I want us to design our own metal-gear digital servo, standard size, 180 degrees of travel. It's for the joint modules we sell to the big classroom robot kit maker. They take 100,000 a year, and every autumn they ask for a few percent off. So I'm aiming for a factory cost under $5.50, and I'd rather pay once for tools than pay for work on every unit. Kids will jam it, hang things on it and carry the robot by the servo's lead. It lives indoors and dry.

At the shaft we need 0.64 N·m at 4.8 V and 0.74 N·m at 6 V, in bursts of up to 10 s, and 0.2 N·m for as long as they like. A burst includes holding 6.5 kg on a 10 mm arm. It should turn at 500°/s at 6 V with no load, with at most 1° of free play. A jam mustn't burn it out. It needn't hold with the power off. It takes the usual 0.5 to 2.5 ms pulse and reports its angle on the same wire. Keep it under 65 g. The supply and plug are good for 3 A.

The customer's bracket is fixed. The opening is 41 × 20.5 mm, with 30 mm free below the mounting face and 20 mm above it to the shaft tip. The shaft sits 10 mm from the middle, toward the lead. Rubber grommets go on a 49 × 10 mm pattern, in 4.5 mm seats open to the ends through 2.5 mm slots. Horns have the 25-tooth spline, 5.9 mm across, with an M3 screw. The plug is the three-way JR type at 2.54 mm pitch. We're a moulding and small-gear shop. We can't lap bores under 3 mm, and our outside broaches can't close round a shaft.

# The design

**What the arm does to the shaft**

6.5 kg on 10 mm is 6.5 × 9.81 × 0.01 = 0.64 N·m, so the arm load and the 4.8 V torque are the same case. The worst case in the brief is 0.74 N·m at 6 V. On a 10 mm arm it also pulls the spline sideways with 0.74 / 0.01 = 74 N. Shaft, bearings and last gear are sized for both together.

**Motor and ratio**

Walls of a little over 1 mm in a 20 mm body leave room for a motor 17 mm across. I take a brushed iron-core motor, 17 × 20 mm, that runs 17,000 rpm free at 6 V and gives 7 mN·m at 2.2 A. A coreless motor would start faster, but the price aim rules it out.

The controller chops the current at 2 A, which keeps the plug within 3 A. That leaves 7 × 2 / 2.2 = 6.4 mN·m. Four meshes at a little under 93% each pass on 74%. A ratio of 140 would give 6.4 × 140 × 0.74 = 0.66 N·m, too little. A ratio of 200 would need 16,700 rpm for 500°/s, which leaves almost nothing for drag. At 164.8 the torque is just over 0.77 N·m and the motor turns at 13,700 rpm.

**Folding the train into the opening**

Three meshes would need about 5.5:1 each. With a 12-tooth pinion of module 0.3 that is a 66-tooth wheel, 19.8 mm across, and even a body filling the opening has only 18.3 mm between its walls. So there are four meshes: 12:48, 12:48, 11:34 and 12:40, the first two of module 0.3 and the others of 0.4.

Laid in a line, their centres add up to 9 + 9 + 9 + 10.4 = 37.4 mm. The motor would then stand 27.4 mm from the middle, outside the body. I fold the train over two pins instead. Gears 1 and 3 share the centre pin, 10.4 mm from the output. Gear 2 turns on the far pin, directly above the motor. A moulded hood covers the motor pinion and carries that pin, and wheel 2 is a hollow hat that fits over the hood.

**Brass wheels, steel pinions**

The last mesh carries 0.74 / 0.008 = 92.5 N over 3.45 mm of face. With a form factor of 0.27 the brass tooth sees 92.5 / (3.45 × 0.4 × 0.27) = 250 MPa. That is high for brass: half-hard C360 yields at about 310 MPa, but under endless repeats it bears only about 140 MPa. An output gear with shaft and spline in one piece cuts quickly in C360, and steel would cost more on every unit. Still, the wheel needs a stronger alloy or a wider face, and its tooth life worked out.

The three pinions on the pins turn more often than the wheels they drive, so they are case-hardened 16MnCr5. We can't lap a 1.5 mm bore afterwards, so it is reamed to 1.52 mm before hardening. Each pinion has a toothed stub that bites into its brass wheel. Wheels 1 and 3 are flat and are blanked from strip; wheel 2 is turned. The motor pinion carries only 7 / 1.8 = 3.9 N and stays brass.

Pinions of 11 and 12 teeth would be undercut, so they are shifted outward by 0.3 to 0.4 module. Their wheels are shifted inward equally, which keeps the centres. Backlash is 0.06 mm in the fast meshes, then 0.04 and 0.05 mm.

**Two bearings and a sensor on one axis**

The angle sensor belongs on the output shaft, where gear play can't falsify it. A magnetic sensor would not wear, but a 5 kΩ potentiometer is cheaper and its 220° track covers the travel. It sits under the gear deck, and its shaft rises through a hollow post into an acetal coupling in the output gear.

The lower bearing, 5 × 9 × 3 mm, sits on that post inside the gear. The upper one, 6 × 10 × 3 mm, sits in the top case, 7.9 mm higher. The arm pulls 13.75 mm above the lower bearing, so the upper one takes 74 × 13.75 / 7.9 = 129 N. With its share of the tooth force that is about 155 N, against a static rating of 218 N. The lower one takes about 130 N of 169 N. The post bends under 130 N at 1.5 mm, about 20 MPa. Moist glass-filled nylon breaks at about 100 MPa; the effect of the sharp shoulder, warmth and repeated load has yet to be worked out.

The spline is 5.9 mm across and passes through the 6 mm bearing. Our broaches can't close round it, so two passes from opposite sides cut its 25 grooves.

A steel pin under the gear meets ribs on the deck at ±95°, 5° beyond the controlled travel.

**Pins held in plastic**

At stall the upper end of the centre pin pushes with about 85 N. Directly in nylon, over 1.65 mm, that is 85 / (1.5 × 1.65) = 34 MPa. Brass bushes 4 mm across at both ends bring it down to 16 MPa. The far pin carries less and sits in moulded sockets.

**A case that opens from both sides**

Gears go in from above; motor, potentiometer and board from below. The deck between them must hold both, so the case has three pieces. A milled aluminium middle would cool the motor better, but we would pay for the cutting 100,000 times a year. All three are moulded in PA6-GF30, with 0.5° of draft on the outer walls. Four 2 × 32 mm screws run from the cover through the middle and 6.9 mm into the top case. The mounting tabs belong to the top case, with their underside in the upper seam.

**Current, heat and the lead**

The board lies flat beside the motor, between ledges of the middle case and posts of the cover. An H-bridge drives, brakes or coasts the motor. After 10 s of overload the controller cuts back to 0.7 A. The winding then makes 0.7² × 2.7 = 1.3 W, and I estimate 0.24 N·m at the shaft. That can't hold 6.5 kg, which could drop on a child's fingers. So the controller must first give way to the load at 30°/s, which is 5 mm/s on the 10 mm arm, until 0.7 A holds it or the arm meets its stop. From one end of the travel to the far stop that takes 185 / 30 = 6 s. The extra heat has to be tested. There is no release before this works, but the tools needn't wait for it. No holding brake is fitted, since none is asked for. With the power cut the load can still drop, so we must ask the buyer how the robot keeps fingers clear; that stays open.

Three 1.2 mm wires leave through a soft relief clamped in the cover's end wall. Its slot is only 1.05 mm high, with ribs that bite further, and a keeper catches behind the wall.

**Putting it together and opening it again**

Potentiometer, lead and motor wires are soldered to the board on the bench. The board hangs outside on a wire loop while the potentiometer is screwed in. Next come the centre pin with its bush, the motor, which is glued, and the board. Then follow the far pin, gears 1 and 2, the output gear at mid travel, and gear 3. The upper bearing overlaps gear 3, so it slides on last and comes off first in service. Top case, relief, cover and four screws close the servo. The glued motor is not meant to be replaced.

**Check against the brief**

- Travel 180°: met, with stops 5° beyond each end.
- 0.74 N·m at 6 V: 0.77 calculated with a cold winding, but missed as a 10 s burst goes on: it takes 1.9 A, which 6 V no longer drives once the winding is some 20 K warmer. To be tested to the end of the burst, with the motor changed as in the next point.
- 0.64 N·m at 4.8 V, and 6.5 kg on 10 mm: about 0.64 calculated after losses in lead and bridge, with no margin and a cold winding. Copper gains 0.4% resistance per kelvin, so the torque is missed as a 10 s burst goes on. The motor needs a winding of lower resistance and new current limits within the 3 A, both worked out hot and then tested.
- 0.2 N·m lasting, and surviving a jam: 0.24 estimated with the present winding; to be tested hot with the new one.
- 500°/s: to be tested.
- Play up to 1°: 0.85° estimated; to be tested over the scatter of the mouldings.
- Pulse control and angle report: provided for on one wire; to be tested with the firmware.
- Mass under 65 g: met, 56 g.
- Opening: met, 40 × 20 mm. The lead's boot stands out 5.3 mm, so the servo is tilted in, lead end first.
- Depth and height: met, 26.8 mm below the mounting face with screw heads, 16.9 mm above.
- Shaft position, grommets, spline, horn screw and plug: met, to the sizes given.
- 3 A: designed for 2 A at stall and 2.5 A peak, which the new winding will change; to be tested with the firmware.
- Carrying by the lead: to be tested.
- Indoors and dry: met; there are no seals.
- $5.50: not costed; parts, work and tools have to be added up before tools are ordered, with the yearly price cuts. The moulded case, brushed motor, potentiometer and blanked wheels serve it.

The weak spots are the output teeth, which have little reserve and no slip clutch against a blow; the potentiometer, which wears; and the pinion bores, which may move in hardening. Before release the teeth or a clutch must be sized for children's blows and hung loads, the potentiometer's life be had from its maker, and the reamer size be set from a hardened trial batch.

Still open, and not yet in the model that follows:
- Motor winding and current limits: no release before they are settled.
- Output wheel: stronger alloy or wider face, likewise.
- Giving way at 30°/s after a burst.
- Keeping fingers clear when the power is cut: to be asked of the buyer.

design.py (build123d, millimetres) builds the pieces and their assembly, and ends with product, the parts list, where each made piece names the folder of its shop programs. Its other words: bodies: what moves as one, the first standing still; joins: how the copies of a body hold; joints: a tree, each at 0 in the pose drawn; stops: copies that meet at the end of a range; couples: gears, screws, belts and cables; cables: drawn only; order: each copy with the way it comes from, and how far; show: about six seconds of the product at work; stands: false if it is held, hung or bolted down; mounted: what a wall, door or bench holds; yearly: how many are made in a year; spec: the ratings, loads, sizes and flows of such a product; drives: what moves each axis; tools: tool points with their payload. Part 1 of 2:

FILE: design.py
"""Standard-size digital servo: three-part case, five metal gears, two ball bearings, 25-tooth spline, 180 degrees.

The servo's own frame: Z along the output shaft from the case bottom, X along the case from its middle, the lead at -X.
"""
import math
from typing import NamedTuple

from build123d import *


# Case
LENGTH, WIDTH, HEIGHT = 40, 20, 38.5  # the standard servo bay
CORNER_R = 1
DRAFT = 0.5
WALL = 1.1
LOWER_SEAM, UPPER_SEAM = 5, 25.6
SHOULDER, PLATE_TOP, PLATE_INSET = 33.2, 33.8, 0.45
EDGE_R = 0.25
INSIDE_R = 0.3
PLATFORM_R, PLATFORM_W, PLATFORM_END, PLATFORM_TOP = 9.8, 18.1, 13.9, 36
PLATFORM_DRAFT, PLATFORM_BLEND = 2, 4
PAD_START, PAD_TOP, NUB_X, NUB_R = 1.5, 36.4, 0.8, 1.9
RECESS_X, RECESS_L, RECESS_W, RECESS_DEPTH = 7.7, 10.8, 16, 0.25
BULGE_X, BULGE_R, BULGE_TOP = 11.2, 5.5, 35.6
BOSS_D, BOSS_TOP, CROWN_D = 13.1, 37.5, 10.7
SHAFT_HOLE = 6.3
FLOOR, BOTTOM_R = 1.2, 0.5  # floor thickness

# Mounting tabs: the standard servo pattern of 49 x 10, for rubber grommets
TAB_L, TAB_W, TAB_T, TAB_R = 7, 18.4, 2.5, 1.8
MOUNT_PITCH_X, MOUNT_PITCH_Y, MOUNT_HOLE, MOUNT_SLOT = 49, 10, 4.5, 2.5
RIB_W, RIB_H = 1, 1.5
GATE_W, GATE_H, GATE_PROUD = 4, 0.8, 0.2  # the stub of the gate, on the tab at the lead's end

# Case screws, thread-forming
SCREW_D, SCREW_L, SCREW_HEAD_D, SCREW_HEAD_H = 2, 32, 3.8, 1.66
SCREW_X, SCREW_Y, SCREW_SEAT = 17.9, 7.9, 0.5
SCREW_CLEAR, SCREW_PILOT, SCREW_BOSS_R = 2.2, 1.7, 2.05
TIP_ROOM = 0.5  # beyond the point of a screw


class Teeth(NamedTuple):
    """An involute toothing."""
    module: float
    count: int
    shift: float
    thinning: float  # taken off each tooth for backlash
    pressure: float = 20

    @property
    def pitch_r(self):
        return self.module * self.count / 2

    @property
    def tip_r(self):
        return self.pitch_r + self.module * (1 + self.shift)

    @property
    def root_r(self):
        return self.pitch_r - self.module * (1.25 - self.shift)


# Gear train, 164.8 : 1. Each wheel is shifted in as far as its pinion is shifted out.
# Backlash is 0.06 in the two fast meshes, then 0.04 and 0.05; with the play on the pins the output rocks 0.85 degrees.
FINE_PINION, WHEEL_1 = Teeth(0.3, 12, 0.4, 0.015), Teeth(0.3, 48, -0.4, 0.045)
WHEEL_2 = WHEEL_1
PINION_2, WHEEL_3 = Teeth(0.4, 11, 0.4, 0.02), Teeth(0.4, 34, -0.4, 0.02)
PINION_3, OUTPUT_WHEEL = Teeth(0.4, 12, 0.3, 0.035), Teeth(0.4, 40, -0.3, 0.015)
OUTPUT_X = -10
CENTRE_X = OUTPUT_X + OUTPUT_WHEEL.pitch_r + PINION_3.pitch_r
FAR_X = CENTRE_X + WHEEL_1.pitch_r + FINE_PINION.pitch_r
TRAVEL, OVERTRAVEL = 90, 5

# Gear stack: underside and face width of each toothing. Faces that pass each other are 0.35 apart with the gears at rest.
END_PLAY, GREASE_GAP = 0.2, 0.05  # of each stack between the two mouldings; under each gear on a pin
WHEEL_1_Z, WHEEL_1_W = 24.4, 1
WHEEL_2_Z, WHEEL_2_W = 25.75, 1.3
OUTPUT_Z, OUTPUT_W = 27.4, 3.5
WHEEL_3_Z, WHEEL_3_W = 31.35, 2
MOTOR_PINION_Z, MOTOR_PINION_W = 24.2, 1.8
PINION_3_Z = 27.45
PINION_2_Z, PINION_2_TOP = 29.45, 33.6
HUB_D, HUB_BORE, HUB_ROOF = 9.6, 7.8, 1.5  # the hollow hub of wheel 2
STUB_1, STUB_2, STUB_3 = 3.6, 4.5, 5  # wheel bores for the pinions' toothed stubs
STUB_PRESS, LOCK_GROOVE_W, LOCK_GROOVE_DEPTH = 0.06, 0.4, 0.15
BREAK, TOOTH_LEAD = 0.1, 0.3  # edge break; chamfer on teeth that slide into mesh
PIN_D, PIN_BORE = 1.5, 1.52
PUSH_FIT = 0.02  # play of the far pin and the standing bearing rings in the mouldings
CENTRE_PIN_L, FAR_PIN_L, PIN_TOP = 12.5, 8, 35.2
PRESS_BORE = 1.485  # grips a pin or the motor shaft
# Two brass bushes spread the centre pin's load, 60 N below and 85 N above at stall, to 16 MPa at most on the nylon.
BUSH_D, BUSH_L, BUSH_PRESS, BUSH_PROUD, BUSH_BOSS_D = 4, 1.65, 0.04, 0.1, 6.4  # the raised crests of a straight knurl take up the moulding's scatter
SLIP_BORE, SLIP_LEAD = 1.51, 0.2  # the top bush slides over the pin

# Output shaft: the 25T servo spline, a serration with V grooves, and an M3 hole for the horn screw
SPLINE_TEETH, SPLINE_D, SPLINE_ROOT_D, SPLINE_ROOT_W, SPLINE_ANGLE = 25, 5.9, 5.3, 0.04, 90
SPLINE_TIP, SPLINE_L, SPLINE_CHAMFER = 42.5, 3.1, 0.35
NECK_W, NECK_D, NECK_CONE, RUN_OUT = 0.4, 5.25, 0.5, 0.35  # the grooves end as notches in the cone under the neck, short of the journal
HORN_THREAD, HORN_DEPTH, HORN_DRILL, HORN_DRILL_DEPTH, HORN_SINK = 3, 5, 2.5, 7, 3.4
SHAFT_D = 6.4
UPPER_BEARING, UPPER_BEARING_Z = (6, 10, 3), 33.6  # MR106ZZ, 218 N static for 155 N at most
LOWER_BEARING, LOWER_BEARING_Z = (5, 9, 3), 25.7  # MR95ZZ, 169 N static for 130 N at most
POCKET_D, JOURNAL_D = 8.99, 5.995  # the lower bearing is pressed in; the upper one slides on, so that gear 3 comes out
OUTPUT_HUB_D, RING_RELIEF_D, RING_RELIEF = 10.6, 8, 1.1
KEY_AF, KEY_DEPTH, KEY_MOUTH = 4.6, 1.9, 5.5  # hexagon socket of the potentiometer coupling
KEY_PILOT, KEY_PILOT_DEPTH = 4.7, 2.8  # the broach's chips stay beyond the coupling
KEY_L, KEY_PRESS, KEY_LEAD, COLLAR_D, COLLAR_T = 1.5, 0.04, 0.3, 6.6, 0.8  # the coupling stops on its collar
KEY_PLAY, CRUSH, CRUSH_R, FUNNEL = 0.1, 0.06, 0.3, 0.8  # its bore stands clear, and its ribs are this much too tight
STOP_R, STOP_PIN_L, STOP_PIN_Z = 6.2, 6, 24.8
STOP_RIB_W, STOP_RIB_TOP = 3, 27.1

# Inside of the case
DECK_UNDER, DECK_TOP = 22.7, 24.1
ROOM_INSET = 1.4  # at the deck
LIP_T, LIP_H, LIP_PLAY = 0.9, 1, 0.05
PIN_BOSS_D, POST_SHOULDER_D, POST_FOOT_D, POST_FOOT_H = 4, 5.7, 7.6, 1
HOOD_D, HOOD_CEILING, HOOD_GAP = 7.3, 26.3, 0.2
CRADLE_T, CRADLE_Z, CRADLE_OPEN = 1, 6, 3
LEDGE_XS, LEDGE_T, LEDGE_Y = (-13.5, -6.5), 1, 7.5
LUG_Y, LUG_H, LUG_PLAY, LUG_TAPER = 4.6, 1.2, 0.05, 3  # play and lead-in of the cover's lugs and posts
GLUE_LINE = 0.05  # round the motor

# Motor: brushed, 6 V, 17,000 rpm without load, 7 mN m at stall
MOTOR_D, MOTOR_L, MOTOR_SHAFT_D = 17, 20, 1.5
MOTOR_BOSS_D, MOTOR_BOSS_H, MOTOR_REAR_H = 5, 1.3, 1
MOTOR_TAG_Y, MOTOR_TAG_H = 5.6, 1.2
MOTOR_REAR = DECK_UNDER - MOTOR_L

# Potentiometer: 5 k, linear
POT_W, POT_H, POT_BUSH_D, POT_BUSH_H = 9, 5, 4.2, 1.3
POT_SHAFT_D, POT_FLATS, POT_SHAFT_TOP, POT_FLATS_L = 3, 2.4, 31.4, 2.7
POT_TAG_X, POT_TAG_PITCH, POT_TAG_H = -3.7, 2.2, 2
POT_SEAT_D, POT_SEAT_H = 8, 0.8  # a ring under the deck, which also backs the bearing post
POT_SCREW_D, POT_SCREW_L, POT_SCREW_HEAD, POT_SCREW_WASHER = 1.4, 4, (2.6, 1.2), (5, 0.5)
POT_SCREW_Y, POT_SCREW_PILOT, POT_BOSS_D = 6.05, 1.2, 2.9
POT_NIP = 0.3  # the bosses are this much short, so that both heads always bear on the potentiometer
POT_PLAY, BEAD_R, BEAD_L, BEAD_CRUSH = 0.1, 0.4, 3, 0.04  # four crush beads keep its body from turning
POT_FACE = DECK_UNDER - POT_SEAT_H
POT_UNDER = POT_FACE - POT_H
POT_SCREWS = [(OUTPUT_X, y) for y in (-POT_SCREW_Y, POT_SCREW_Y)]

# Control board, its top face toward the cover
BOARD_X, BOARD_L, BOARD_W, BOARD_T, BOARD_Z, BOARD_NOTCH = -9.5, 17.8, 17, 1, 9, 2.9
LEAD_PADS = [(-13.2, y) for y in (-2.2, 0, 2.2)]  # ground, supply, signal
MOTOR_PADS = [(-2.2, y) for y in (-4.3, 4.3)]
POT_PADS = [(-16.9, y) for y in (-POT_TAG_PITCH, 0, POT_TAG_PITCH)]
POWER_HOLE, SENSOR_HOLE, BOARD_PLAY = 0.8, 0.6, 0.15

# Lead and strain relief
WIRE_D = 1.2
MOTOR_WIRE_D, POT_WIRE_D = 1, 0.7
RELIEF_Z = 2.9
FLANGE_W, FLANGE_H, FLANGE_T = 7.1, 4, 1.4
BOOT_W, BOOT_H, BOOT_TIP_W, BOOT_TIP_H, BOOT_L = 6.3, 3.3, 5.1, 2.6, 3.9
PARTING_W, PARTING_PROUD = 0.25, 0.08  # the mould's seam along both sides of the boot
GROOVE_W, GROOVE_H = 5.4, 2.7
KEEPER_W, KEEPER_T, KEEPER_RISE = 7.8, 1.6, 1.2  # it catches behind the wall at both sides and above
NOTCH_H, SLOT_H = 2.4, 1.05  # the case squeezes the relief, and the relief the lead
GRIP_XS, GRIP_L, GRIP_H = (-0.9, 0.2, 1, 2.1), 0.5, 0.7  # ribs in the slot bite into the lead
PLUG_L, PLUG_W, PLUG_T, PLUG_PITCH = 14, 7.9, 2.6, 2.54  # the JR servo plug

# Labels
FILM = 0.1
TOP_LABEL = (10.2, 15.4, 1)
SIDE_LABEL, SIDE_LABEL_X, SIDE_LABEL_Z = (25, 7.5, 1), -0.5, 14.6
STICKER_D, STICKER_Z = 10, 6.5  # seals the lower seam

UP = (Align.CENTER, Align.CENTER, Align.MIN)
DOWN = (Align.CENTER, Align.CENTER, Align.MAX)
SLOPE = math.tan(math.radians(DRAFT))
SCREWS = [(x, y) for x in (-SCREW_X, SCREW_X) for y in (-SCREW_Y, SCREW_Y)]
CEILING, UPPER_CEILING = PLATE_TOP - WALL, PLATFORM_TOP - WALL
HUB_TOP = PINION_2_Z + HUB_ROOF
HOOD_TOP = PINION_2_Z - GREASE_GAP
DECK_BUSH_Z, TOP_BUSH_Z = WHEEL_1_Z - GREASE_GAP - BUSH_L, WHEEL_3_Z + WHEEL_3_W + END_PLAY - 2 * GREASE_GAP
KEY_FLOOR = LOWER_BEARING[2] + RING_RELIEF
PILOT_TOP = SCREW_SEAT + SCREW_L + TIP_ROOM
HOOD_WINDOW_R = WHEEL_1.tip_r + HOOD_GAP
SOCKET_R, BUSH_SEAT_R = (PIN_D + PUSH_FIT) / 2, (BUSH_D - BUSH_PRESS) / 2


def taper_at(z):
    """How far the outer wall has drawn in from the upper seam."""
    return abs(z - UPPER_SEAM) * SLOPE


def level(z):
    return Plane.XY.offset(z)


def case_plan(z, inset):
    """The outline of the case, set in all round."""
    with BuildSketch(level(z)) as plan:
        RectangleRounded(LENGTH - 2 * inset, WIDTH - 2 * inset, max(CORNER_R - inset, 0.6))
    return plan.sketch


def room_plan(z, inset, boss_r):
    """The room inside the walls, between the four screw bosses."""
    with BuildSketch(level(z)) as plan:
        Rectangle(LENGTH - 2 * inset, WIDTH - 2 * inset)
        with Locations(*[(x + math.copysign(boss_r, x), y + math.copysign(boss_r, y)) for x, y in SCREWS]):
            RectangleRounded(4 * boss_r, 4 * boss_r, boss_r, mode=Mode.SUBTRACT)
        fillet([v for v in plan.vertices() if min(LENGTH / 2 - abs(v.X), WIDTH / 2 - abs(v.Y)) < inset + 0.01], 2 * INSIDE_R)
    return plan.sketch


def platform_plan(z, inset):
    """The raised gear cover: round about the shaft, then a strip."""
    with BuildSketch(level(z)) as plan:
        with Locations((OUTPUT_X, 0)):
            Circle(PLATFORM_R - inset)
            Rectangle(PLATFORM_END - OUTPUT_X - inset, PLATFORM_W - 2 * inset, align=(Align.MIN, Align.CENTER))
        fillet([v for v in plan.vertices() if OUTPUT_X + 1 < v.X < 0], PLATFORM_BLEND + inset)
        fillet(plan.vertices().group_by(Axis.X)[-1], 0.6)
    return plan.sketch


def disc(x, y, z, d):
    with BuildSketch(level(z)) as plan:
        with Locations((x, y)):
            Circle(d / 2)
    return plan.sketch


def patch(x, y, z, length, width):
    with BuildSketch(level(z)) as plan:
        with Locations((x, y)):
            Rectangle(length, width)
    return plan.sketch


def drafted(plan, height, angle=DRAFT):
    """A plan drawn up, or down for a negative height, narrowing as it goes."""
    pull = (0, 0, math.copysign(1, height))
    with BuildPart() as prism:
        extrude(plan, abs(height), dir=pull)
        draft([f for f in prism.faces() if abs(f.normal_at().Z) < 0.5], Plane(plan.faces()[0].center(), z_dir=pull), angle)
    return prism.part


def tier(plan, height, angle):
    """A drafted step of the top case with its upper edge rounded."""
    with BuildPart() as step:
        add(drafted(plan, height, angle))
        fillet(step.faces().sort_by(Axis.Z)[-1].edges(), EDGE_R)
    return step.part


def hollow(plan, height, angle=DRAFT):
    """A drafted room with the corners of its floor rounded."""
    with BuildPart() as room:
        add(drafted(plan, height, angle))
        fillet(room.faces().sort_by(Axis.Z)[-1 if height > 0 else 0].edges(), INSIDE_R)
    return room.part


def label_pad(base):
    with BuildSketch(level(base)) as plan:
        with Locations((PAD_START, 0)):
            Rectangle(PLATFORM_END - PAD_START, PLATFORM_W, align=(Align.MIN, Align.CENTER))
        fillet(plan.vertices(), 0.6)
        with Locations((NUB_X, 0)):
            Circle(NUB_R)
            Rectangle(NUB_R, 2 * NUB_R, align=(Align.MIN, Align.CENTER))
    return tier(plan.sketch, PAD_TOP - base, PLATFORM_DRAFT)


def mounting_tabs():
    """Both tabs, with their open grommet holes and ribs."""
    with BuildPart() as tabs:
        with BuildSketch(level(UPPER_SEAM), mode=Mode.PRIVATE) as plan:
            RectangleRounded(LENGTH + 2 * TAB_L, TAB_W, TAB_R)
        add(tier(plan.sketch, TAB_T, 1))
        with BuildSketch(level(UPPER_SEAM)):
            with GridLocations(MOUNT_PITCH_X, MOUNT_PITCH_Y, 2, 2):
                Circle(MOUNT_HOLE / 2)
            with GridLocations(MOUNT_PITCH_X + MOUNT_HOLE, MOUNT_PITCH_Y, 2, 2):
                Rectangle(MOUNT_HOLE, MOUNT_SLOT)
        extrude(amount=TAB_T, mode=Mode.SUBTRACT)
        top, root, tip = UPPER_SEAM + TAB_T, LENGTH / 2 - 0.1, LENGTH / 2 + TAB_L - 0.3
        with BuildSketch(Plane.XZ):
            Polygon((-tip, top), (tip, top), (root, top + RIB_H), (-root, top + RIB_H), align=None)
        extrude(amount=RIB_W / 2, both=True)
        add(drafted(patch(-LENGTH / 2 - TAB_L, 0, UPPER_SEAM, 2 * GATE_PROUD, GATE_W), GATE_H, PLATFORM_DRAFT))
    return tabs.part


def make_top_case():
    base, bearing_d = SHOULDER - 0.5, UPPER_BEARING[1] + PUSH_FIT
    bearing_top = UPPER_BEARING_Z + UPPER_BEARING[2] + END_PLAY
    with BuildPart() as case:
        add(tier(case_plan(UPPER_SEAM, 0), SHOULDER - UPPER_SEAM, DRAFT))
        add(tier(case_plan(base, PLATE_INSET), PLATE_TOP - base, DRAFT))
        add(tier(platform_plan(base, 0), PLATFORM_TOP - base, PLATFORM_DRAFT))
        add(label_pad(base))
        add(tier(disc(BULGE_X, 0, base, 2 * BULGE_R), BULGE_TOP - base, PLATFORM_DRAFT))
        add(tier(disc(OUTPUT_X, 0, PLATFORM_TOP, BOSS_D), BOSS_TOP - PLATFORM_TOP, PLATFORM_DRAFT))
        add(tier(disc(OUTPUT_X, 0, BOSS_TOP, CROWN_D), HEIGHT - BOSS_TOP, PLATFORM_DRAFT))
        add(mounting_tabs())
        with BuildSketch(level(PAD_TOP)):
            with Locations((RECESS_X, 0)):
                RectangleRounded(RECESS_L, RECESS_W, 0.2)
        extrude(amount=-RECESS_DEPTH, mode=Mode.SUBTRACT)
        # gear room
        add(hollow(room_plan(UPPER_SEAM, WALL, SCREW_BOSS_R), CEILING - UPPER_SEAM), mode=Mode.SUBTRACT)
        add(hollow(platform_plan(CEILING, WALL + 0.1), UPPER_CEILING - CEILING, PLATFORM_DRAFT), mode=Mode.SUBTRACT)
        add(hollow(disc(BULGE_X, 0, CEILING, 2 * (BULGE_R - WALL)), BULGE_TOP - WALL - CEILING, PLATFORM_DRAFT), mode=Mode.SUBTRACT)
        # seat of the upper bearing, with a relief over its inner ring
        add(drafted(disc(OUTPUT_X, 0, UPPER_BEARING_Z, bearing_d + 2 * WALL), UPPER_CEILING - UPPER_BEARING_Z, -PLATFORM_DRAFT))
        with Locations((OUTPUT_X, 0, UPPER_BEARING_Z)):
            Cylinder(bearing_d / 2, bearing_top - UPPER_BEARING_Z, align=UP, mode=Mode.SUBTRACT)
            Cone(bearing_d / 2 + 0.3, bearing_d / 2, 0.3, align=UP, mode=Mode.SUBTRACT)
            Cylinder(bearing_d / 2 - 0.7, HEIGHT - WALL - UPPER_BEARING_Z, align=UP, mode=Mode.SUBTRACT)
            Cylinder(SHAFT_HOLE / 2, HEIGHT, align=UP, mode=Mode.SUBTRACT)
        # seat of the top bush, with room for the centre pin's end
        mouth = TOP_BUSH_Z + BUSH_PROUD
        add(drafted(disc(CENTRE_X, 0, mouth, BUSH_BOSS_D), UPPER_CEILING - mouth, -PLATFORM_DRAFT))
        with Locations((CENTRE_X, 0, mouth)):
            Cylinder(BUSH_SEAT_R, BUSH_L - BUSH_PROUD, align=UP, mode=Mode.SUBTRACT)
            Cone(BUSH_SEAT_R + BREAK, BUSH_SEAT_R, BREAK, align=UP, mode=Mode.SUBTRACT)
            Cylinder(SOCKET_R + BREAK, PIN_TOP + END_PLAY - mouth, align=UP, mode=Mode.SUBTRACT)
        # socket of the far pin
        mouth = PINION_2_TOP + END_PLAY - GREASE_GAP
        add(drafted(disc(FAR_X, 0, mouth, PIN_BOSS_D), UPPER_CEILING - mouth, -PLATFORM_DRAFT))
        with Locations((FAR_X, 0, mouth)):
            Cylinder(SOCKET_R, PIN_TOP + END_PLAY - mouth, align=UP, mode=Mode.SUBTRACT)
            Cone(SOCKET_R + 0.2, SOCKET_R, 0.3, align=UP, mode=Mode.SUBTRACT)
        # pilot holes of the case screws
        with Locations(*[(x, y, UPPER_SEAM) for x, y in SCREWS]):
            Cylinder(SCREW_PILOT / 2, PILOT_TOP - UPPER_SEAM, align=UP, mode=Mode.SUBTRACT)
            Cone(SCREW_CLEAR / 2, SCREW_PILOT / 2, 0.5, align=UP, mode=Mode.SUBTRACT)
    return case.part


def hood_window():
    """The room that wheel 1 takes out of the hood and the foot of the bearing post."""
    with BuildPart() as window:
        add(drafted(disc(CENTRE_X, 0, DECK_TOP, 2 * HOOD_WINDOW_R), HOOD_TOP + 1 - DECK_TOP, -DRAFT))
    return window.part


def pinion_hood():
    """Stands over the motor pinion and carries the far pin; open toward wheel 1."""
    with BuildPart() as hood:
        add(drafted(disc(FAR_X, 0, DECK_TOP, HOOD_D), HOOD_TOP - DECK_TOP))
        add(hood_window(), mode=Mode.SUBTRACT)
    return hood.part


def post_foot():
    """Braces the bearing post on the deck."""
    with BuildPart() as foot:
        add(drafted(disc(OUTPUT_X, 0, DECK_TOP, POST_FOOT_D), POST_FOOT_H, 20))
        add(hood_window(), mode=Mode.SUBTRACT)
    return foot.part


def potentiometer_mount():
    """A seat ring, two screw bosses tied to the walls, and four ribs with crush beads, which run on as the board's ledges."""
    wall_y, flank = WIDTH / 2 - 0.8, POT_W / 2 + POT_PLAY
    boss_end, rib_end = POT_UNDER + POT_NIP, POT_UNDER + 1
    with BuildPart() as mount:
        add(drafted(disc(OUTPUT_X, 0, DECK_UNDER, POT_SEAT_D), -POT_SEAT_H, PLATFORM_DRAFT))
        for x, y in POT_SCREWS:
            add(drafted(disc(x, y, DECK_UNDER, POT_BOSS_D), boss_end - DECK_UNDER))
            add(drafted(patch(x, (y + math.copysign(wall_y, y)) / 2, DECK_UNDER, LEDGE_T, wall_y - abs(y)), rib_end - DECK_UNDER))
        add(drafted(patch(OUTPUT_X, 0, POT_FACE, POT_W, 2 * flank), -POT_H, -DRAFT), mode=Mode.SUBTRACT)
        for x in LEDGE_XS:
            for side in (-1, 1):
                for y, z in ((LEDGE_Y - 0.1, BOARD_Z), (flank, rib_end)):
                    add(drafted(patch(x, side * (y + wall_y) / 2, DECK_UNDER, LEDGE_T + 0.15, wall_y - y), z - DECK_UNDER))
                with Locations((x, side * (POT_W / 2 + BEAD_R - BEAD_CRUSH), DECK_UNDER - BEAD_L)):
                    Cylinder(BEAD_R, BEAD_L, align=UP)
                    Cone(BEAD_R / 4, BEAD_R, 1, align=DOWN)
    return mount.part


def stop_rib(side):
    """The stop pin meets its flank just past the end of travel."""
    near, far = OUTPUT_HUB_D / 2 + 0.3, WIDTH / 2 - WALL - 0.4
    with BuildPart() as rib:
        with BuildSketch(level(STOP_RIB_TOP)):
            with Locations(Location((OUTPUT_X, 0), side * (180 - TRAVEL - OVERTRAVEL))):
                with Locations(((near + far) / 2, -side * (PIN_D + STOP_RIB_W) / 2)):
                    Rectangle(far - near, STOP_RIB_W)
        extrude(amount=DECK_TOP - STOP_RIB_TOP)
    return rib.part


def motor_cradle():
    """A curved wall between motor and board, the floor under the deck bush, and a rib on the end wall."""
    bore_r, depth = MOTOR_D / 2 + GLUE_LINE, DECK_UNDER - CRADLE_Z
    with BuildPart() as cradle:
        add(drafted(disc(FAR_X, 0, DECK_UNDER, 2 * (bore_r + CRADLE_T + 0.2)), -depth))
        add(drafted(patch(FAR_X - CRADLE_OPEN - WIDTH / 2, 0, DECK_UNDER, WIDTH, WIDTH - 1.5), -depth), mode=Mode.INTERSECT)
        add(drafted(disc(CENTRE_X, 0, DECK_UNDER, BUSH_BOSS_D), -CRADLE_T, PLATFORM_DRAFT))
        add(drafted(patch(FAR_X + bore_r, 0, DECK_UNDER, 2 * ROOM_INSET, 1.4), -depth))
        add(drafted(disc(FAR_X, 0, DECK_UNDER, 2 * bore_r), -depth, -DRAFT), mode=Mode.SUBTRACT)
    return cradle.part


def make_middle_case():
    inset = ROOM_INSET - (DECK_UNDER - LOWER_SEAM) * SLOPE
    lip, lip_top, middle = WALL + LIP_PLAY, UPPER_SEAM + LIP_H, (LOWER_SEAM + UPPER_SEAM) / 2
    post_d, post_top = LOWER_BEARING[0] - PUSH_FIT, LOWER_BEARING_Z + LOWER_BEARING[2] - 0.1
    with BuildPart() as case:
        add(drafted(case_plan(UPPER_SEAM, 0), LOWER_SEAM - UPPER_SEAM))
        # lip and gear deck
        add(drafted(room_plan(UPPER_SEAM, lip, SCREW_BOSS_R + LIP_PLAY), LIP_H, PLATFORM_DRAFT))
        add(hollow(room_plan(lip_top, lip + LIP_T + 0.06, SCREW_BOSS_R + LIP_PLAY + LIP_T + 0.06), DECK_TOP - lip_top, 1), mode=Mode.SUBTRACT)
        # room for motor, potentiometer and board
        add(hollow(room_plan(LOWER_SEAM, inset, SCREW_BOSS_R), DECK_UNDER - LOWER_SEAM), mode=Mode.SUBTRACT)
        add(motor_cradle())
        # mount of the potentiometer and ledges for the board
        add(potentiometer_mount())
        with Locations(*[(x, y, POT_UNDER + POT_NIP) for x, y in POT_SCREWS]):
            Cylinder(POT_SCREW_PILOT / 2, POT_SCREW_L + TIP_ROOM - POT_NIP, align=UP, mode=Mode.SUBTRACT)
            Cone(POT_SCREW_D / 2, POT_SCREW_PILOT / 2, 0.3, align=UP, mode=Mode.SUBTRACT)
        # hollow post of the lower bearing
        with BuildSketch(Plane.XZ.shift_origin((OUTPUT_X, 0, 0))):
            Polygon((0, DECK_TOP), (POST_SHOULDER_D / 2, DECK_TOP), (POST_SHOULDER_D / 2, LOWER_BEARING_Z), (post_d / 2, LOWER_BEARING_Z),
                    (post_d / 2, post_top - 0.3), (post_d / 2 - 0.15, post_top), (0, post_top), align=None)
        revolve(axis=Axis((OUTPUT_X, 0, 0), (0, 0, 1)))
        add(post_foot())
        with Locations((OUTPUT_X, 0, POT_FACE)):
            Cylinder(POT_BUSH_D / 2 + 0.05, POT_BUSH_H + 0.1, align=UP, mode=Mode.SUBTRACT)
            Cone(POT_BUSH_D / 2 + 0.3, POT_BUSH_D / 2, 0.3, align=UP, mode=Mode.SUBTRACT)
            Cone(POT_SHAFT_D / 2 + 0.2, POT_SHAFT_D / 2 + 0.14, post_top - POT_FACE, align=UP, mode=Mode.SUBTRACT)
        add(stop_rib(1))
        add(stop_rib(-1))
        # seat of the deck bush
        mouth = DECK_BUSH_Z + BUSH_L - BUSH_PROUD
        add(drafted(disc(CENTRE_X, 0, DECK_TOP, BUSH_BOSS_D), mouth - DECK_TOP, PLATFORM_DRAFT))
        with Locations((CENTRE_X, 0, mouth)):
            Cylinder(BUSH_SEAT_R, mouth - DECK_BUSH_Z, align=DOWN, mode=Mode.SUBTRACT)
            Cone(BUSH_SEAT_R, BUSH_SEAT_R + BREAK, BREAK, align=DOWN, mode=Mode.SUBTRACT)
        # hood, with the socket of the far pin
        add(pinion_hood())
        with Locations((FAR_X, 0, DECK_UNDER)):
            Cone(MOTOR_BOSS_D / 2 + 0.04, MOTOR_BOSS_D / 2, HOOD_CEILING - DECK_UNDER, align=UP, mode=Mode.SUBTRACT)
            Cone(MOTOR_BOSS_D / 2 + 0.3, MOTOR_BOSS_D / 2, 0.3, align=UP, mode=Mode.SUBTRACT)
        with Locations((FAR_X, 0, HOOD_TOP)):
            Cylinder(SOCKET_R, HOOD_TOP - PIN_TOP + FAR_PIN_L, align=DOWN, mode=Mode.SUBTRACT)
            Cone(SOCKET_R, SOCKET_R + BREAK, BREAK, align=DOWN, mode=Mode.SUBTRACT)
        # screw holes, cored from both ends
        waist_r, mouth_r = SCREW_CLEAR / 2 - 0.03, SCREW_CLEAR / 2 + 0.07
        with Locations(*[(x, y, middle) for x, y in SCREWS]):
            Cone(waist_r, mouth_r, UPPER_SEAM - middle, align=UP, mode=Mode.SUBTRACT)
            Cone(mouth_r, waist_r, middle - LOWER_SEAM, align=DOWN, mode=Mode.SUBTRACT)
        # tongue that closes the cover's notch over the strain relief
        add(drafted(patch(-(LENGTH - inset - taper_at(LOWER_SEAM)) / 2, 0, LOWER_SEAM, inset - taper_at(LOWER_SEAM), GROOVE_W - 0.2), RELIEF_Z + NOTCH_H / 2 - LOWER_SEAM))
    return case.part


def make_bottom_cover():
    outer = taper_at(LOWER_SEAM)
    inner = ROOM_INSET - (DECK_UNDER - LOWER_SEAM) * SLOPE
    with BuildPart() as cover:
        add(drafted(case_plan(LOWER_SEAM, outer), -LOWER_SEAM))
        fillet(cover.faces().sort_by(Axis.Z)[0].edges(), BOTTOM_R)
        add(hollow(room_plan(LOWER_SEAM, inner, SCREW_BOSS_R), FLOOR - LOWER_SEAM), mode=Mode.SUBTRACT)
        # seats of the screw heads, open to the corners
        seat_r = SCREW_HEAD_D / 2 + 0.15
        with BuildSketch():
            with Locations(*[(x + math.copysign(seat_r, x), y + math.copysign(seat_r, y)) for x, y in SCREWS]):
                RectangleRounded(4 * seat_r, 4 * seat_r, seat_r)
        extrude(amount=SCREW_SEAT, mode=Mode.SUBTRACT)
        with Locations(*SCREWS):
            Cone(SCREW_CLEAR / 2 - 0.03, SCREW_CLEAR / 2 + 0.03, LOWER_SEAM, align=UP, mode=Mode.SUBTRACT)
        # notch for the strain relief
        with Locations((-LENGTH / 2, 0, RELIEF_Z - NOTCH_H / 2)):
            Box(4, GROOVE_W, LOWER_SEAM, align=UP, mode=Mode.SUBTRACT)
        # posts that keep the board on its ledges, and lugs that locate the cover
        wall_x, wall_y = LENGTH / 2 - inner + 0.02, WIDTH / 2 - inner + 0.1
        post_w, post_top = LEDGE_T + 0.1, BOARD_Z - BOARD_T - BOARD_PLAY
        for side in (-1, 1):
            for x in LEDGE_XS:
                add(drafted(patch(x, side * (LEDGE_Y + wall_y) / 2, FLOOR, LEDGE_T + 0.2, wall_y - LEDGE_Y), LOWER_SEAM - FLOOR))
                add(drafted(patch(x, side * (WIDTH / 2 - inner - LUG_PLAY - post_w / 2), LOWER_SEAM, post_w, post_w), post_top - LOWER_SEAM, LUG_TAPER))
            for end in (-1, 1):
                add(drafted(patch(end * (wall_x - LEDGE_T / 2), side * LUG_Y, FLOOR, LEDGE_T + 0.2, LEDGE_T + 0.2), LOWER_SEAM - FLOOR))
                add(drafted(patch(end * (LENGTH / 2 - inner - LUG_PLAY - LEDGE_T / 2), side * LUG_Y, LOWER_SEAM, LEDGE_T, LEDGE_T), LUG_H, LUG_TAPER))
        # ring that backs the motor
        with BuildSketch(level(FLOOR), mode=Mode.PRIVATE) as ring:
            with Locations((FAR_X, 0)):
                Circle(MOTOR_BOSS_D / 2 + 1.4)
                Circle(MOTOR_BOSS_D / 2 + 0.4, mode=Mode.SUBTRACT)
        add(drafted(ring.sketch, MOTOR_REAR - END_PLAY - FLOOR, 1))
    return cover.part


def lead_slot(start, end):
    """The lead's way through the relief, between its grip ribs."""
    with BuildPart() as slot:
        with BuildSketch(Plane.YZ.offset(start)):
            SlotOverall(3 * WIRE_D, SLOT_H)
        extrude(amount=end - start)
        with BuildSketch(Plane.XZ) as ribs:
            with Locations(*[(x, SLOT_H / 2) for x in GRIP_XS]):
                Ellipse(GRIP_L / 2, (SLOT_H - GRIP_H) / 2)
            mirror(about=Plane.XZ)
        extrude(amount=2 * WIRE_D, both=True, mode=Mode.SUBTRACT)
    return slot.part


def make_strain_relief():
    """The lead runs along X; the origin lies on the outer face of the case wall."""
    wall = ROOM_INSET - (DECK_UNDER - LOWER_SEAM) * SLOPE - taper_at(LOWER_SEAM) + 0.05
    with BuildPart() as relief:
        with Locations((-FLANGE_T / 2, 0, 0)):
            Box(FLANGE_T, FLANGE_W, FLANGE_H)
        fillet(relief.edges(), 0.6)
        with BuildSketch(Plane.YZ.offset(-FLANGE_T + 0.3)):
            RectangleRounded(BOOT_W, BOOT_H, 0.6)
        with BuildSketch(Plane.YZ.offset(-FLANGE_T - BOOT_L)):
            RectangleRounded(BOOT_TIP_W, BOOT_TIP_H, 0.6)
        loft()
        fillet(relief.faces().sort_by(Axis.X)[0].edges(), 0.3)
        with BuildSketch(level(-PARTING_W / 2)):
            root, tip = (-FLANGE_T + 0.3, BOOT_W / 2 + PARTING_PROUD), (-FLANGE_T - BOOT_L + 0.3, BOOT_TIP_W / 2 + 1.5 * PARTING_PROUD)
            Polygon(root, tip, (tip[0], -tip[1]), (root[0], -root[1]), align=None)
        extrude(amount=PARTING_W)
        with BuildSketch(Plane.YZ):
            Rectangle(GROOVE_W, GROOVE_H)
        extrude(amount=wall)
        with BuildSketch(Plane.YZ.offset(wall)):
            with Locations((0, KEEPER_RISE / 2)):
                RectangleRounded(KEEPER_W, GROOVE_H + KEEPER_RISE, 0.5)
        extrude(amount=KEEPER_T)
        add(lead_slot(-FLANGE_T - BOOT_L, wall + KEEPER_T), mode=Mode.SUBTRACT)
    return relief.part


def tooth_gaps(teeth, z):
    """All gaps of a toothing at height z, a tooth on +X."""
    pressure = math.radians(teeth.pressure)
    base_r = teeth.pitch_r * math.cos(pressure)
    involute = lambda angle: math.tan(angle) - angle
    thickness = teeth.module * (math.pi / 2 + 2 * teeth.shift * math.tan(pressure)) - teeth.thinning

    def flank(r, side):
        half_tooth = thickness / (2 * teeth.pitch_r) + involute(pressure) - involute(math.acos(min(base_r / r, 1)))
        half_gap = math.pi / teeth.count - half_tooth
        return r * math.cos(half_gap), side * r * math.sin(half_gap)

    low, high = teeth.root_r + 0.15 * teeth.module, teeth.tip_r + 0.15 * teeth.module
    radii = [low + (high - low) * k / 4 for k in range(5)]
    with BuildSketch() as gap:
        with BuildLine():
            for side in (-1, 1):
                Spline([flank(r, side) for r in radii])
            ThreePointArc(flank(low, -1), (teeth.root_r, 0), flank(low, 1))
            ThreePointArc(flank(high, -1), (high + teeth.module / 2, 0), flank(high, 1))
        make_face()
    with BuildSketch(level(z)) as gaps:
        with PolarLocations(0, teeth.count, 180 / teeth.count):
            add(gap.sketch)
    return gaps.sketch


def half_section(*points):
    """A turned outline as (radius, height) points, ready to revolve about Z."""
    with BuildSketch(Plane.XZ) as section:
        Polygon(*points, align=None)
    return section.sketch


def bore_side(d, height, lead=BREAK):
    """The chamfered bore of a half section, from top to bottom."""
    return (d / 2 + lead, height), (d / 2, height - lead), (d / 2, lead), (d / 2 + lead, 0)


def flat_wheel(teeth, width, bore):
    """A blanked disc; its bore is countersunk on the side where the pinion goes in."""
    with BuildPart() as wheel:
        Cylinder(teeth.tip_r, width, align=UP)
        with Locations((0, 0, width)):
            CounterSinkHole(bore / 2, bore / 2 + BREAK, width, 90)
        extrude(tooth_gaps(teeth, 0), width, mode=Mode.SUBTRACT)
    return wheel.part


def stub_outline(teeth, length, stub, stub_l, groove):
    """Outside of a pinion from its stub end up: lead-in, stub, locking groove, teeth."""
    s, r = (stub + STUB_PRESS) / 2, teeth.tip_r
    lock = [(s, stub_l - LOCK_GROOVE_W), (s - LOCK_GROOVE_DEPTH, stub_l - LOCK_GROOVE_W), (s - LOCK_GROOVE_DEPTH, stub_l)] if groove else [(s, stub_l)]
    return [(s - BREAK, 0), (s, 2 * BREAK), *lock, (r, stub_l), (r, length - TOOTH_LEAD), (r - TOOTH_LEAD, length)]


def stub_pinion(teeth, length, stub, stub_l, groove):
    """The teeth run on through the turned-down stub, and bite into the wheel as a knurl does."""
    with BuildPart() as pinion:
        revolve(half_section(*stub_outline(teeth, length, stub, stub_l, groove), *bore_side(PIN_BORE, length)), Axis.Z)
        extrude(tooth_gaps(teeth, 0), length, mode=Mode.SUBTRACT)
    return pinion.part


PINIONS = {  # teeth, length, stub, stub length, locking groove
    1: (FINE_PINION, PINION_3_Z - GREASE_GAP - WHEEL_1_Z, STUB_1, WHEEL_1_W, False),
    2: (PINION_2, PINION_2_TOP - PINION_2_Z, STUB_2, HUB_ROOF, True),
    3: (PINION_3, WHEEL_3_Z + WHEEL_3_W - PINION_3_Z, STUB_3, WHEEL_3_W, True),
}


def make_motor_pinion():
    r, width = FINE_PINION.tip_r, MOTOR_PINION_W
    with BuildPart() as pinion:
        revolve(half_section((r - BREAK, 0), (r, BREAK), (r, width - BREAK), (r - BREAK, width), *bore_side(PRESS_BORE, width)), Axis.Z)
        extrude(tooth_gaps(FINE_PINION, 0), width, mode=Mode.SUBTRACT)
    return pinion.part


def make_pinion_1():
    return stub_pinion(*PINIONS[1])


def make_pinion_2():
    return stub_pinion(*PINIONS[2])


def make_pinion_3():
    return stub_pinion(*PINIONS[3])


def make_wheel_1():
    return flat_wheel(WHEEL_1, WHEEL_1_W, STUB_1)


def make_wheel_2():
    r, hub, height, roof = WHEEL_2.tip_r, HUB_D / 2, HUB_TOP - WHEEL_2_Z, PINION_2_Z - WHEEL_2_Z
    with BuildPart() as wheel:
        revolve(half_section((r - BREAK, 0), (r, BREAK), (r, WHEEL_2_W - BREAK), (r - BREAK, WHEEL_2_W), (hub, WHEEL_2_W), (hub, height - 0.3), (hub - 0.3, height),
                             (STUB_2 / 2 + BREAK, height), (STUB_2 / 2, height - BREAK), (STUB_2 / 2, roof), (HUB_BORE / 2, roof), (HUB_BORE / 2, 0.2), (HUB_BORE / 2 + 0.2, 0)), Axis.Z)
        extrude(tooth_gaps(WHEEL_2, 0), WHEEL_2_W, mode=Mode.SUBTRACT)
    return wheel.part


def make_wheel_3():
    return flat_wheel(WHEEL_3, WHEEL_3_W, STUB_3)


def bush(bore, lead):
    """The end at z = 0 faces down; the pin enters through the lead-in."""
    r = BUSH_D / 2
    with BuildPart() as ring:
        revolve(half_section((r - BREAK, 0), (r, BREAK), (r, BUSH_L - BREAK), (r - BREAK, BUSH_L), *bore_side(bore, BUSH_L, lead)), Axis.Z)
    return ring.part


def make_deck_bush():
    return bush(PRESS_BORE, BREAK)


def make_top_bush():
    return bush(SLIP_BORE, SLIP_LEAD)


def spline_grooves(z):
    """The V grooves of the spline at height z, a tooth on +X."""
    root, out = SPLINE_ROOT_D / 2, JOURNAL_D / 2
    mouth = SPLINE_ROOT_W / 2 + (out - root) * math.tan(math.radians(SPLINE_ANGLE / 2))
    with BuildSketch(level(z)) as grooves:
        with PolarLocations(0, SPLINE_TEETH, 180 / SPLINE_TEETH):
            Polygon((root, SPLINE_ROOT_W / 2), (root, -SPLINE_ROOT_W / 2), (out, -mouth), (out, mouth), align=None)
    return grooves.sketch


def make_output_gear():
    """Gear, shaft and spline in one; the origin lies on the underside of its hub."""
    r, hub, journal, spline = OUTPUT_WHEEL.tip_r, OUTPUT_HUB_D / 2, JOURNAL_D / 2, SPLINE_D / 2
    under, seat, tip = (z - LOWER_BEARING_Z for z in (OUTPUT_Z, UPPER_BEARING_Z, SPLINE_TIP))
    face, neck = under + OUTPUT_W, tip - SPLINE_L - NECK_W
    pocket, depth = POCKET_D / 2, LOWER_BEARING[2]
    with BuildPart() as gear:
        revolve(half_section((0, 0), (hub - 0.2, 0), (hub, 0.2), (hub, under),
                             (r - TOOTH_LEAD, under), (r, under + TOOTH_LEAD), (r, face - TOOTH_LEAD), (r - TOOTH_LEAD, face),
                             (SHAFT_D / 2, face), (SHAFT_D / 2, seat), (journal, seat), (journal, neck - NECK_CONE), (NECK_D / 2, neck), (NECK_D / 2, neck + NECK_W),
                             (spline, neck + NECK_W), (spline, tip - SPLINE_CHAMFER), (spline - SPLINE_CHAMFER, tip), (0, tip)), Axis.Z)
        extrude(tooth_gaps(OUTPUT_WHEEL, under), OUTPUT_W, mode=Mode.SUBTRACT)
        extrude(spline_grooves(tip), neck - RUN_OUT - tip, mode=Mode.SUBTRACT)
        # hole for the horn screw
        point = HORN_DRILL / 2 / math.tan(math.radians(70))
        revolve(half_section((0, tip), (HORN_SINK / 2, tip), (HORN_THREAD / 2, tip - (HORN_SINK - HORN_THREAD) / 2), (HORN_THREAD / 2, tip - HORN_DEPTH),
                             (HORN_DRILL / 2, tip - HORN_DEPTH), (HORN_DRILL / 2, tip - HORN_DRILL_DEPTH), (0, tip - HORN_DRILL_DEPTH - point)), Axis.Z, mode=Mode.SUBTRACT)
        # pocket of the lower bearing, and that of the potentiometer coupling with its chip room
        point, sink = KEY_PILOT / 2 / math.tan(math.radians(70)), (KEY_MOUTH - KEY_PILOT) / 2
        revolve(half_section((0, 0), (pocket + 0.2, 0), (pocket, 0.2), (pocket, depth), (RING_RELIEF_D / 2, depth), (RING_RELIEF_D / 2, KEY_FLOOR), (KEY_MOUTH / 2, KEY_FLOOR),
                             (KEY_PILOT / 2, KEY_FLOOR + sink), (KEY_PILOT / 2, KEY_FLOOR + KEY_PILOT_DEPTH), (0, KEY_FLOOR + KEY_PILOT_DEPTH + point)), Axis.Z, mode=Mode.SUBTRACT)
        with BuildSketch(level(KEY_FLOOR)):
            RegularPolygon(KEY_AF / 2, 6, major_radius=False)
        extrude(amount=KEY_DEPTH, mode=Mode.SUBTRACT)
        with Locations((-STOP_R, 0, face)):
            CounterSinkHole(PRESS_BORE / 2, PRESS_BORE / 2 + 0.15, OUTPUT_W, 90)
    return gear.part


def make_potentiometer_coupling():
    """A tight hexagon outside and crush ribs inside leave no play between the gear and the potentiometer's flats."""
    height, flat_r, corner_r = COLLAR_T + KEY_L, (KEY_AF + KEY_PRESS) / 2, KEY_AF / 2 + KEY_LEAD
    with BuildPart() as coupling:
        with BuildSketch():
            RegularPolygon(flat_r, 6, major_radius=False)
        extrude(amount=height)
        # corners cleared, and a lead-in at the end that goes in first
        revolve(half_section((0, 0), (corner_r, 0), (corner_r, height - 2 * KEY_LEAD), (flat_r - KEY_LEAD / 2, height), (0, height)), Axis.Z, mode=Mode.INTERSECT)
        Cylinder(COLLAR_D / 2, COLLAR_T, align=UP)
        with BuildSketch():
            Circle((POT_SHAFT_D + KEY_PLAY) / 2)
            Rectangle(KEY_AF, POT_FLATS + KEY_PLAY, mode=Mode.INTERSECT)
            with GridLocations(1.2, POT_FLATS - CRUSH + 2 * CRUSH_R, 2, 2):
                Circle(CRUSH_R, mode=Mode.SUBTRACT)
        extrude(amount=height, mode=Mode.SUBTRACT)
        # a funnel leads the shaft in between the ribs
        Cone(POT_FLATS / 2 - KEY_PLAY + FUNNEL, POT_FLATS / 2 - KEY_PLAY, FUNNEL, align=UP, mode=Mode.SUBTRACT)
    return coupling.part


def make_control_board():
    with BuildPart() as board:
        with BuildSketch() as plan:
            Rectangle(BOARD_L, BOARD_W)
            with GridLocations(0, BOARD_W, 1, 2):
                with Locations((-BOARD_L / 2, 0)):
                    RectangleRounded(2 * BOARD_NOTCH, 2 * BOARD_NOTCH, 1, mode=Mode.SUBTRACT)
            for pads, hole in ((LEAD_PADS + MOTOR_PADS, POWER_HOLE), (POT_PADS, SENSOR_HOLE)):
                with Locations(*[(x - BOARD_X, y) for x, y in pads]):
                    Circle(hole / 2, mode=Mode.SUBTRACT)
        extrude(amount=BOARD_T)
    return board.part


def label(length, width, radius):
    with BuildPart() as film:
        with BuildSketch():
            RectangleRounded(length, width, radius)
        extrude(amount=FILM)
    return film.part


def make_top_label():
    return label(*TOP_LABEL)


def make_side_label():
    return label(*SIDE_LABEL)


def make_inspection_sticker():
    with BuildPart() as film:
        Cylinder(STICKER_D / 2, FILM, align=UP)
    return film.part


def make_motor():
    """The can's front face lies on z = 0."""
    with BuildPart() as motor:
        Cylinder(MOTOR_D / 2, MOTOR_L, align=DOWN)
        fillet(motor.edges().group_by(Axis.Z)[-1], 0.8)
        chamfer(motor.edges().group_by(Axis.Z)[0], 0.3)
        Cylinder(MOTOR_BOSS_D / 2, MOTOR_BOSS_H, align=UP)
        with Locations((0, 0, -MOTOR_L)):
            Cylinder(MOTOR_BOSS_D / 2, MOTOR_REAR_H, align=DOWN)
            with GridLocations(0, 2 * MOTOR_TAG_Y, 1, 2):
                Box(0.3, 1.6, MOTOR_TAG_H, align=DOWN)
        with Locations((0, 0, MOTOR_BOSS_H)):
            Hole(MOTOR_SHAFT_D / 2 + 0.02, MOTOR_BOSS_H + MOTOR_L)
    return motor.part


def make_motor_shaft():
    with BuildPart() as shaft:
        with Locations((0, 0, MOTOR_PINION_Z + MOTOR_PINION_W - DECK_UNDER)):
            Cylinder(MOTOR_SHAFT_D / 2, MOTOR_PINION_Z + MOTOR_PINION_W - MOTOR_REAR - 0.05, align=DOWN)
        chamfer(shaft.edges().group_by(Axis.Z)[-1], 0.15)
    return shaft.part


def make_potentiometer():
    """The face that seats under the deck lies on z = 0."""
    with BuildPart() as pot:
        Box(POT_W, POT_W, POT_H, align=DOWN)
        fillet(pot.edges().filter_by(Axis.Z), 0.6)
        Cylinder(POT_BUSH_D / 2, POT_BUSH_H, align=UP)
        with Locations((POT_TAG_X, 0, -POT_H)):
            with GridLocations(0, POT_TAG_PITCH, 1, 3):
                Box(0.3, 1, POT_TAG_H, align=DOWN)
        with Locations((0, 0, POT_BUSH_H)):
            Hole(POT_SHAFT_D / 2 + 0.02, POT_BUSH_H + POT_H - 1)
    return pot.part


def make_potentiometer_shaft():
    top = POT_SHAFT_TOP - POT_FACE
    with BuildPart() as shaft:
        with Locations((0, 0, top)):
            Cylinder(POT_SHAFT_D / 2, top + POT_H - 1.05, align=DOWN)
        chamfer(shaft.edges().group_by(Axis.Z)[-1], 0.4)
        with Locations((0, 0, top)):
            with GridLocations(0, POT_FLATS + 1, 1, 2):
                Box(POT_SHAFT_D, 1, POT_FLATS_L, align=DOWN, mode=Mode.SUBTRACT)
    return shaft.part


def bearing_inner(bore, outside, width):
    with BuildPart() as ring:
        Cylinder(bore / 2 + 0.15 * (outside - bore), width, align=UP)
        Hole(bore / 2)
        chamfer(ring.edges().filter_by(GeomType.CIRCLE).group_by(SortBy.RADIUS)[0], BREAK)
    return ring.part


def bearing_outer(bore, outside, width):
    """The outer ring with balls and shields as one; the shields lie below its faces."""
    gap, land, r = bore / 2 + 0.15 * (outside - bore) + 0.05, outside / 2 - 0.15 * (outside - bore), outside / 2
    with BuildPart() as ring:
        revolve(half_section((gap, 0.15), (land, 0.15), (land, 0), (r - BREAK, 0), (r, BREAK), (r, width - BREAK), (r - BREAK, width),
                             (land, width), (land, width - 0.15), (gap, width - 0.15)), Axis.Z)
    return ring.part


def make_upper_bearing_inner():
    return bearing_inner(*UPPER_BEARING)


def make_upper_bearing_outer():
    return bearing_outer(*UPPER_BEARING)


def make_lower_bearing_inner():
    return bearing_inner(*LOWER_BEARING)


def make_lower_bearing_outer():
    return bearing_outer(*LOWER_BEARING)

def dowel(length):
    with BuildPart() as pin:
        Cylinder(PIN_D / 2, length, align=UP)
        chamfer(pin.edges().filter_by(GeomType.CIRCLE), 0.15)
    return pin.part


def make_centre_pin():
    return dowel(CENTRE_PIN_L)


def make_far_pin():
    return dowel(FAR_PIN_L)


def make_stop_pin():
    return dowel(STOP_PIN_L)


def tapping_screw(d, length, head, washer=None):
    """A thread-forming pan-head screw with a cross recess; head and washer are (diameter, height)."""
    head_d, head_h = head
    with BuildPart() as screw:
        Cylinder(head_d / 2, head_h, align=UP)
        fillet(screw.edges().group_by(Axis.Z)[-1], 0.4 * d)
        if washer:
            Cylinder(washer[0] / 2, washer[1], align=UP)
        point, tip_r = (0.5, 0.3 * d) if washer else (0.8 * d, 0.1 * d)
        revolve(half_section((0, 0), (d / 2, 0), (d / 2, point - length), (tip_r, -length), (0, -length)), Axis.Z)
        for plane in (Plane.XZ, Plane.YZ):
            with BuildSketch(plane):
                Polygon((-0.525 * d, head_h), (-0.35, 0.5), (0.35, 0.5), (0.525 * d, head_h), align=None)
            extrude(amount=0.25, both=True, mode=Mode.SUBTRACT)
    return screw.part


def make_case_screw():
    return tapping_screw(SCREW_D, SCREW_L, (SCREW_HEAD_D, SCREW_HEAD_H))


def make_potentiometer_screw():
    return tapping_screw(POT_SCREW_D, POT_SCREW_L, POT_SCREW_HEAD, POT_SCREW_WASHER)


def make_plug():
    """The wires enter at y = 0, the receiver's pins at the far end."""
    with BuildPart() as plug:
        Box(PLUG_W, PLUG_L, PLUG_T, align=(Align.CENTER, Align.MIN, Align.MIN))
        chamfer(plug.edges().filter_by(Axis.Y).group_by(Axis.Z)[0], 0.6)  # polarising chamfers
        with GridLocations(PLUG_PITCH, 0, 3, 1):
            with Locations((0, 0, PLUG_T / 2)):
                Box(1.7, PLUG_L - 1, 1.7, align=(Align.CENTER, Align.MIN, Align.CENTER), mode=Mode.SUBTRACT)
                Box(0.9, PLUG_L, 0.9, align=(Align.CENTER, Align.MIN, Align.CENTER), mode=Mode.SUBTRACT)
            with Locations((0, PLUG_L - 5, PLUG_T)):
                Box(1.3, 3, 1, mode=Mode.SUBTRACT)  # latch windows
    return plug.part


def make_plug_contact():
    """A crimp socket for a square pin of 0.64."""
    with BuildPart() as contact:
        Box(1.7, PLUG_L - 3, 1.7, align=(Align.CENTER, Align.MIN, Align.CENTER))
        Box(1.3, 3, 1.3, align=(Align.CENTER, Align.MIN, Align.CENTER), mode=Mode.SUBTRACT)
        Box(0.64, PLUG_L, 0.64, align=(Align.CENTER, Align.MIN, Align.CENTER), mode=Mode.SUBTRACT)
    return contact.part


TAB_TIP = LENGTH / 2 + TAB_L
LEAN = math.atan2(TAB_TIP - SCREW_X - SCREW_HEAD_D / 2, UPPER_SEAM - SCREW_SEAT + 0.9)
POSE = Plane(origin=(0, 0, TAB_TIP * math.cos(LEAN) - UPPER_SEAM * math.sin(LEAN)),
             x_dir=(0, -math.sin(LEAN), -math.cos(LEAN)), z_dir=(0, -math.cos(LEAN), math.sin(LEAN))).location

LOOP_R, LOOP_Y, TAIL_L = 36, 100, 33
PLUG_PLACE = Pos(0, LOOP_Y - TAIL_L, 0) * Rot(0, 0, 180)


def place(x, y, z, turn=0, flip=False):
    return POSE * Pos(x, y, z) * Rot(0, 0, turn) * Rot(180 if flip else 0, 0, 0)


def at(x, y, z):
    return tuple((POSE * Pos(x, y, z)).position)


def way(x, y, z):
    return tuple(Vector(at(x, y, z)) - POSE.position)


def half_pitch(teeth):
    return 180 / teeth.count


if __name__ == "__main__":
    screw, pot_screw, contact = make_case_screw(), make_potentiometer_screw(), make_plug_contact()
    assembly = Compound(children=[
        POSE * make_middle_case(),  # Middle case-1
        POSE * make_top_case(),  # Top case-1
        POSE * make_bottom_cover(),  # Bottom cover-1
        *[place(x, y, SCREW_SEAT, flip=True) * screw for x, y in SCREWS],  # Case screw
        place(FAR_X, 0, DECK_UNDER) * make_motor(),  # Motor-1
        place(FAR_X, 0, DECK_UNDER) * make_motor_shaft(),  # Motor shaft-1
        place(FAR_X, 0, MOTOR_PINION_Z, half_pitch(FINE_PINION)) * make_motor_pinion(),  # Motor pinion-1
        place(CENTRE_X, 0, PIN_TOP - CENTRE_PIN_L) * make_centre_pin(),  # Centre pin-1
        place(CENTRE_X, 0, DECK_BUSH_Z) * make_deck_bush(),  # Deck bush-1
        place(CENTRE_X, 0, TOP_BUSH_Z) * make_top_bush(),  # Top bush-1
        place(FAR_X, 0, PIN_TOP - FAR_PIN_L) * make_far_pin(),  # Far pin-1
        place(CENTRE_X, 0, WHEEL_1_Z) * make_wheel_1(),  # Wheel 1-1
        place(CENTRE_X, 0, WHEEL_1_Z) * make_pinion_1(),  # Pinion 1-1
        place(FAR_X, 0, WHEEL_2_Z, half_pitch(WHEEL_2)) * make_wheel_2(),  # Wheel 2-1
        place(FAR_X, 0, PINION_2_Z) * make_pinion_2(),  # Pinion 2-1
        place(CENTRE_X, 0, WHEEL_3_Z + WHEEL_3_W, flip=True) * make_wheel_3(),  # Wheel 3-1
        place(CENTRE_X, 0, WHEEL_3_Z + WHEEL_3_W, half_pitch(PINION_3), flip=True) * make_pinion_3(),  # Pinion 3-1
        place(OUTPUT_X, 0, LOWER_BEARING_Z) * make_output_gear(),  # Output gear-1
        place(OUTPUT_X - STOP_R, 0, STOP_PIN_Z) * make_stop_pin(),  # Stop pin-1
        place(OUTPUT_X, 0, LOWER_BEARING_Z + KEY_FLOOR - COLLAR_T) * make_potentiometer_coupling(),  # Potentiometer coupling-1
        place(OUTPUT_X, 0, LOWER_BEARING_Z) * make_lower_bearing_inner(),  # Lower bearing inner-1
        place(OUTPUT_X, 0, LOWER_BEARING_Z) * make_lower_bearing_outer(),  # Lower bearing outer-1
        place(OUTPUT_X, 0, UPPER_BEARING_Z) * make_upper_bearing_inner(),  # Upper bearing inner-1
        place(OUTPUT_X, 0, UPPER_BEARING_Z) * make_upper_bearing_outer(),  # Upper bearing outer-1
        place(OUTPUT_X, 0, POT_FACE) * make_potentiometer(),  # Potentiometer-1
        place(OUTPUT_X, 0, POT_FACE) * make_potentiometer_shaft(),  # Potentiometer shaft-1
        *[place(x, y, POT_UNDER, flip=True) * pot_screw for x, y in POT_SCREWS],  # Potentiometer screw
        place(BOARD_X, 0, BOARD_Z, flip=True) * make_control_board(),  # Control board-1
        place(taper_at(LOWER_SEAM) - LENGTH / 2, 0, RELIEF_Z) * make_strain_relief(),  # Strain relief-1
        place(RECESS_X, 0, PAD_TOP - RECESS_DEPTH) * make_top_label(),  # Top label-1
        place(SIDE_LABEL_X, WIDTH / 2 - taper_at(SIDE_LABEL_Z), SIDE_LABEL_Z) * Rot(-90 - DRAFT, 0, 0) * make_side_label(),  # Side label-1
        place(LENGTH / 2 - taper_at(STICKER_Z), 0, STICKER_Z) * Rot(0, 90 + DRAFT, 0) * make_inspection_sticker(),  # Inspection sticker-1
        PLUG_PLACE * make_plug(),  # Plug-1
        *[PLUG_PLACE * Pos(k * PLUG_PITCH, 2, PLUG_T / 2) * contact for k in (-1, 0, 1)],  # Plug contact
    ])

CASE = {"material": "PA6-GF30", "finish": "#29292c plastic"}
BRASS = {"material": "brass C360", "finish": "brass"}
STRIP = {"material": "brass C260", "finish": "brass"}
STEEL = {"material": "case-hardening steel 16MnCr5", "finish": "steel"}
MOTOR = "brushed DC motor 17 x 20, 6 V, 17000 rpm, stall 7 mN m at 2.2 A"
POT = "servo potentiometer 9 x 9, 5k linear, 220 degrees, shaft 3 with two flats"
PLUG = "JR servo plug, 3 crimp contacts at 2.54 mm, 3 A"
HORN_ARM = 10
SHAFT_WAY, COVER_WAY = way(0, 0, 1), way(0, 0, -1)


def pin_entry(length):
    return {"bought": f"hardened dowel pin {PIN_D} x {length}, steel, ground to h6", "material": "hardened steel, 60 HRC", "finish": "ground steel"}


def bearing_entry(name, sizes, grams):
    return {"bought": "ball bearing {} {} x {} x {}".format(name, *sizes), "material": "bearing steel 100Cr6", "finish": "steel", "grams": grams}


def hinge(name, body, x, z):
    return {"name": name, "type": "hinge", "on": "case", "moves": body, "at": at(x, 0, z), "axis": SHAFT_WAY}


def mesh(follows, drive, pinion, wheel, between):
    return {"follows": follows, "drive": drive, "ratio": -wheel.count / pinion.count, "between": between}


def put(copies, direction, travel):
    return {"put": copies, "from": direction, "travel": travel}


def inside(point, direction):
    return ["case", at(*point), way(*Vector(direction).normalized())]
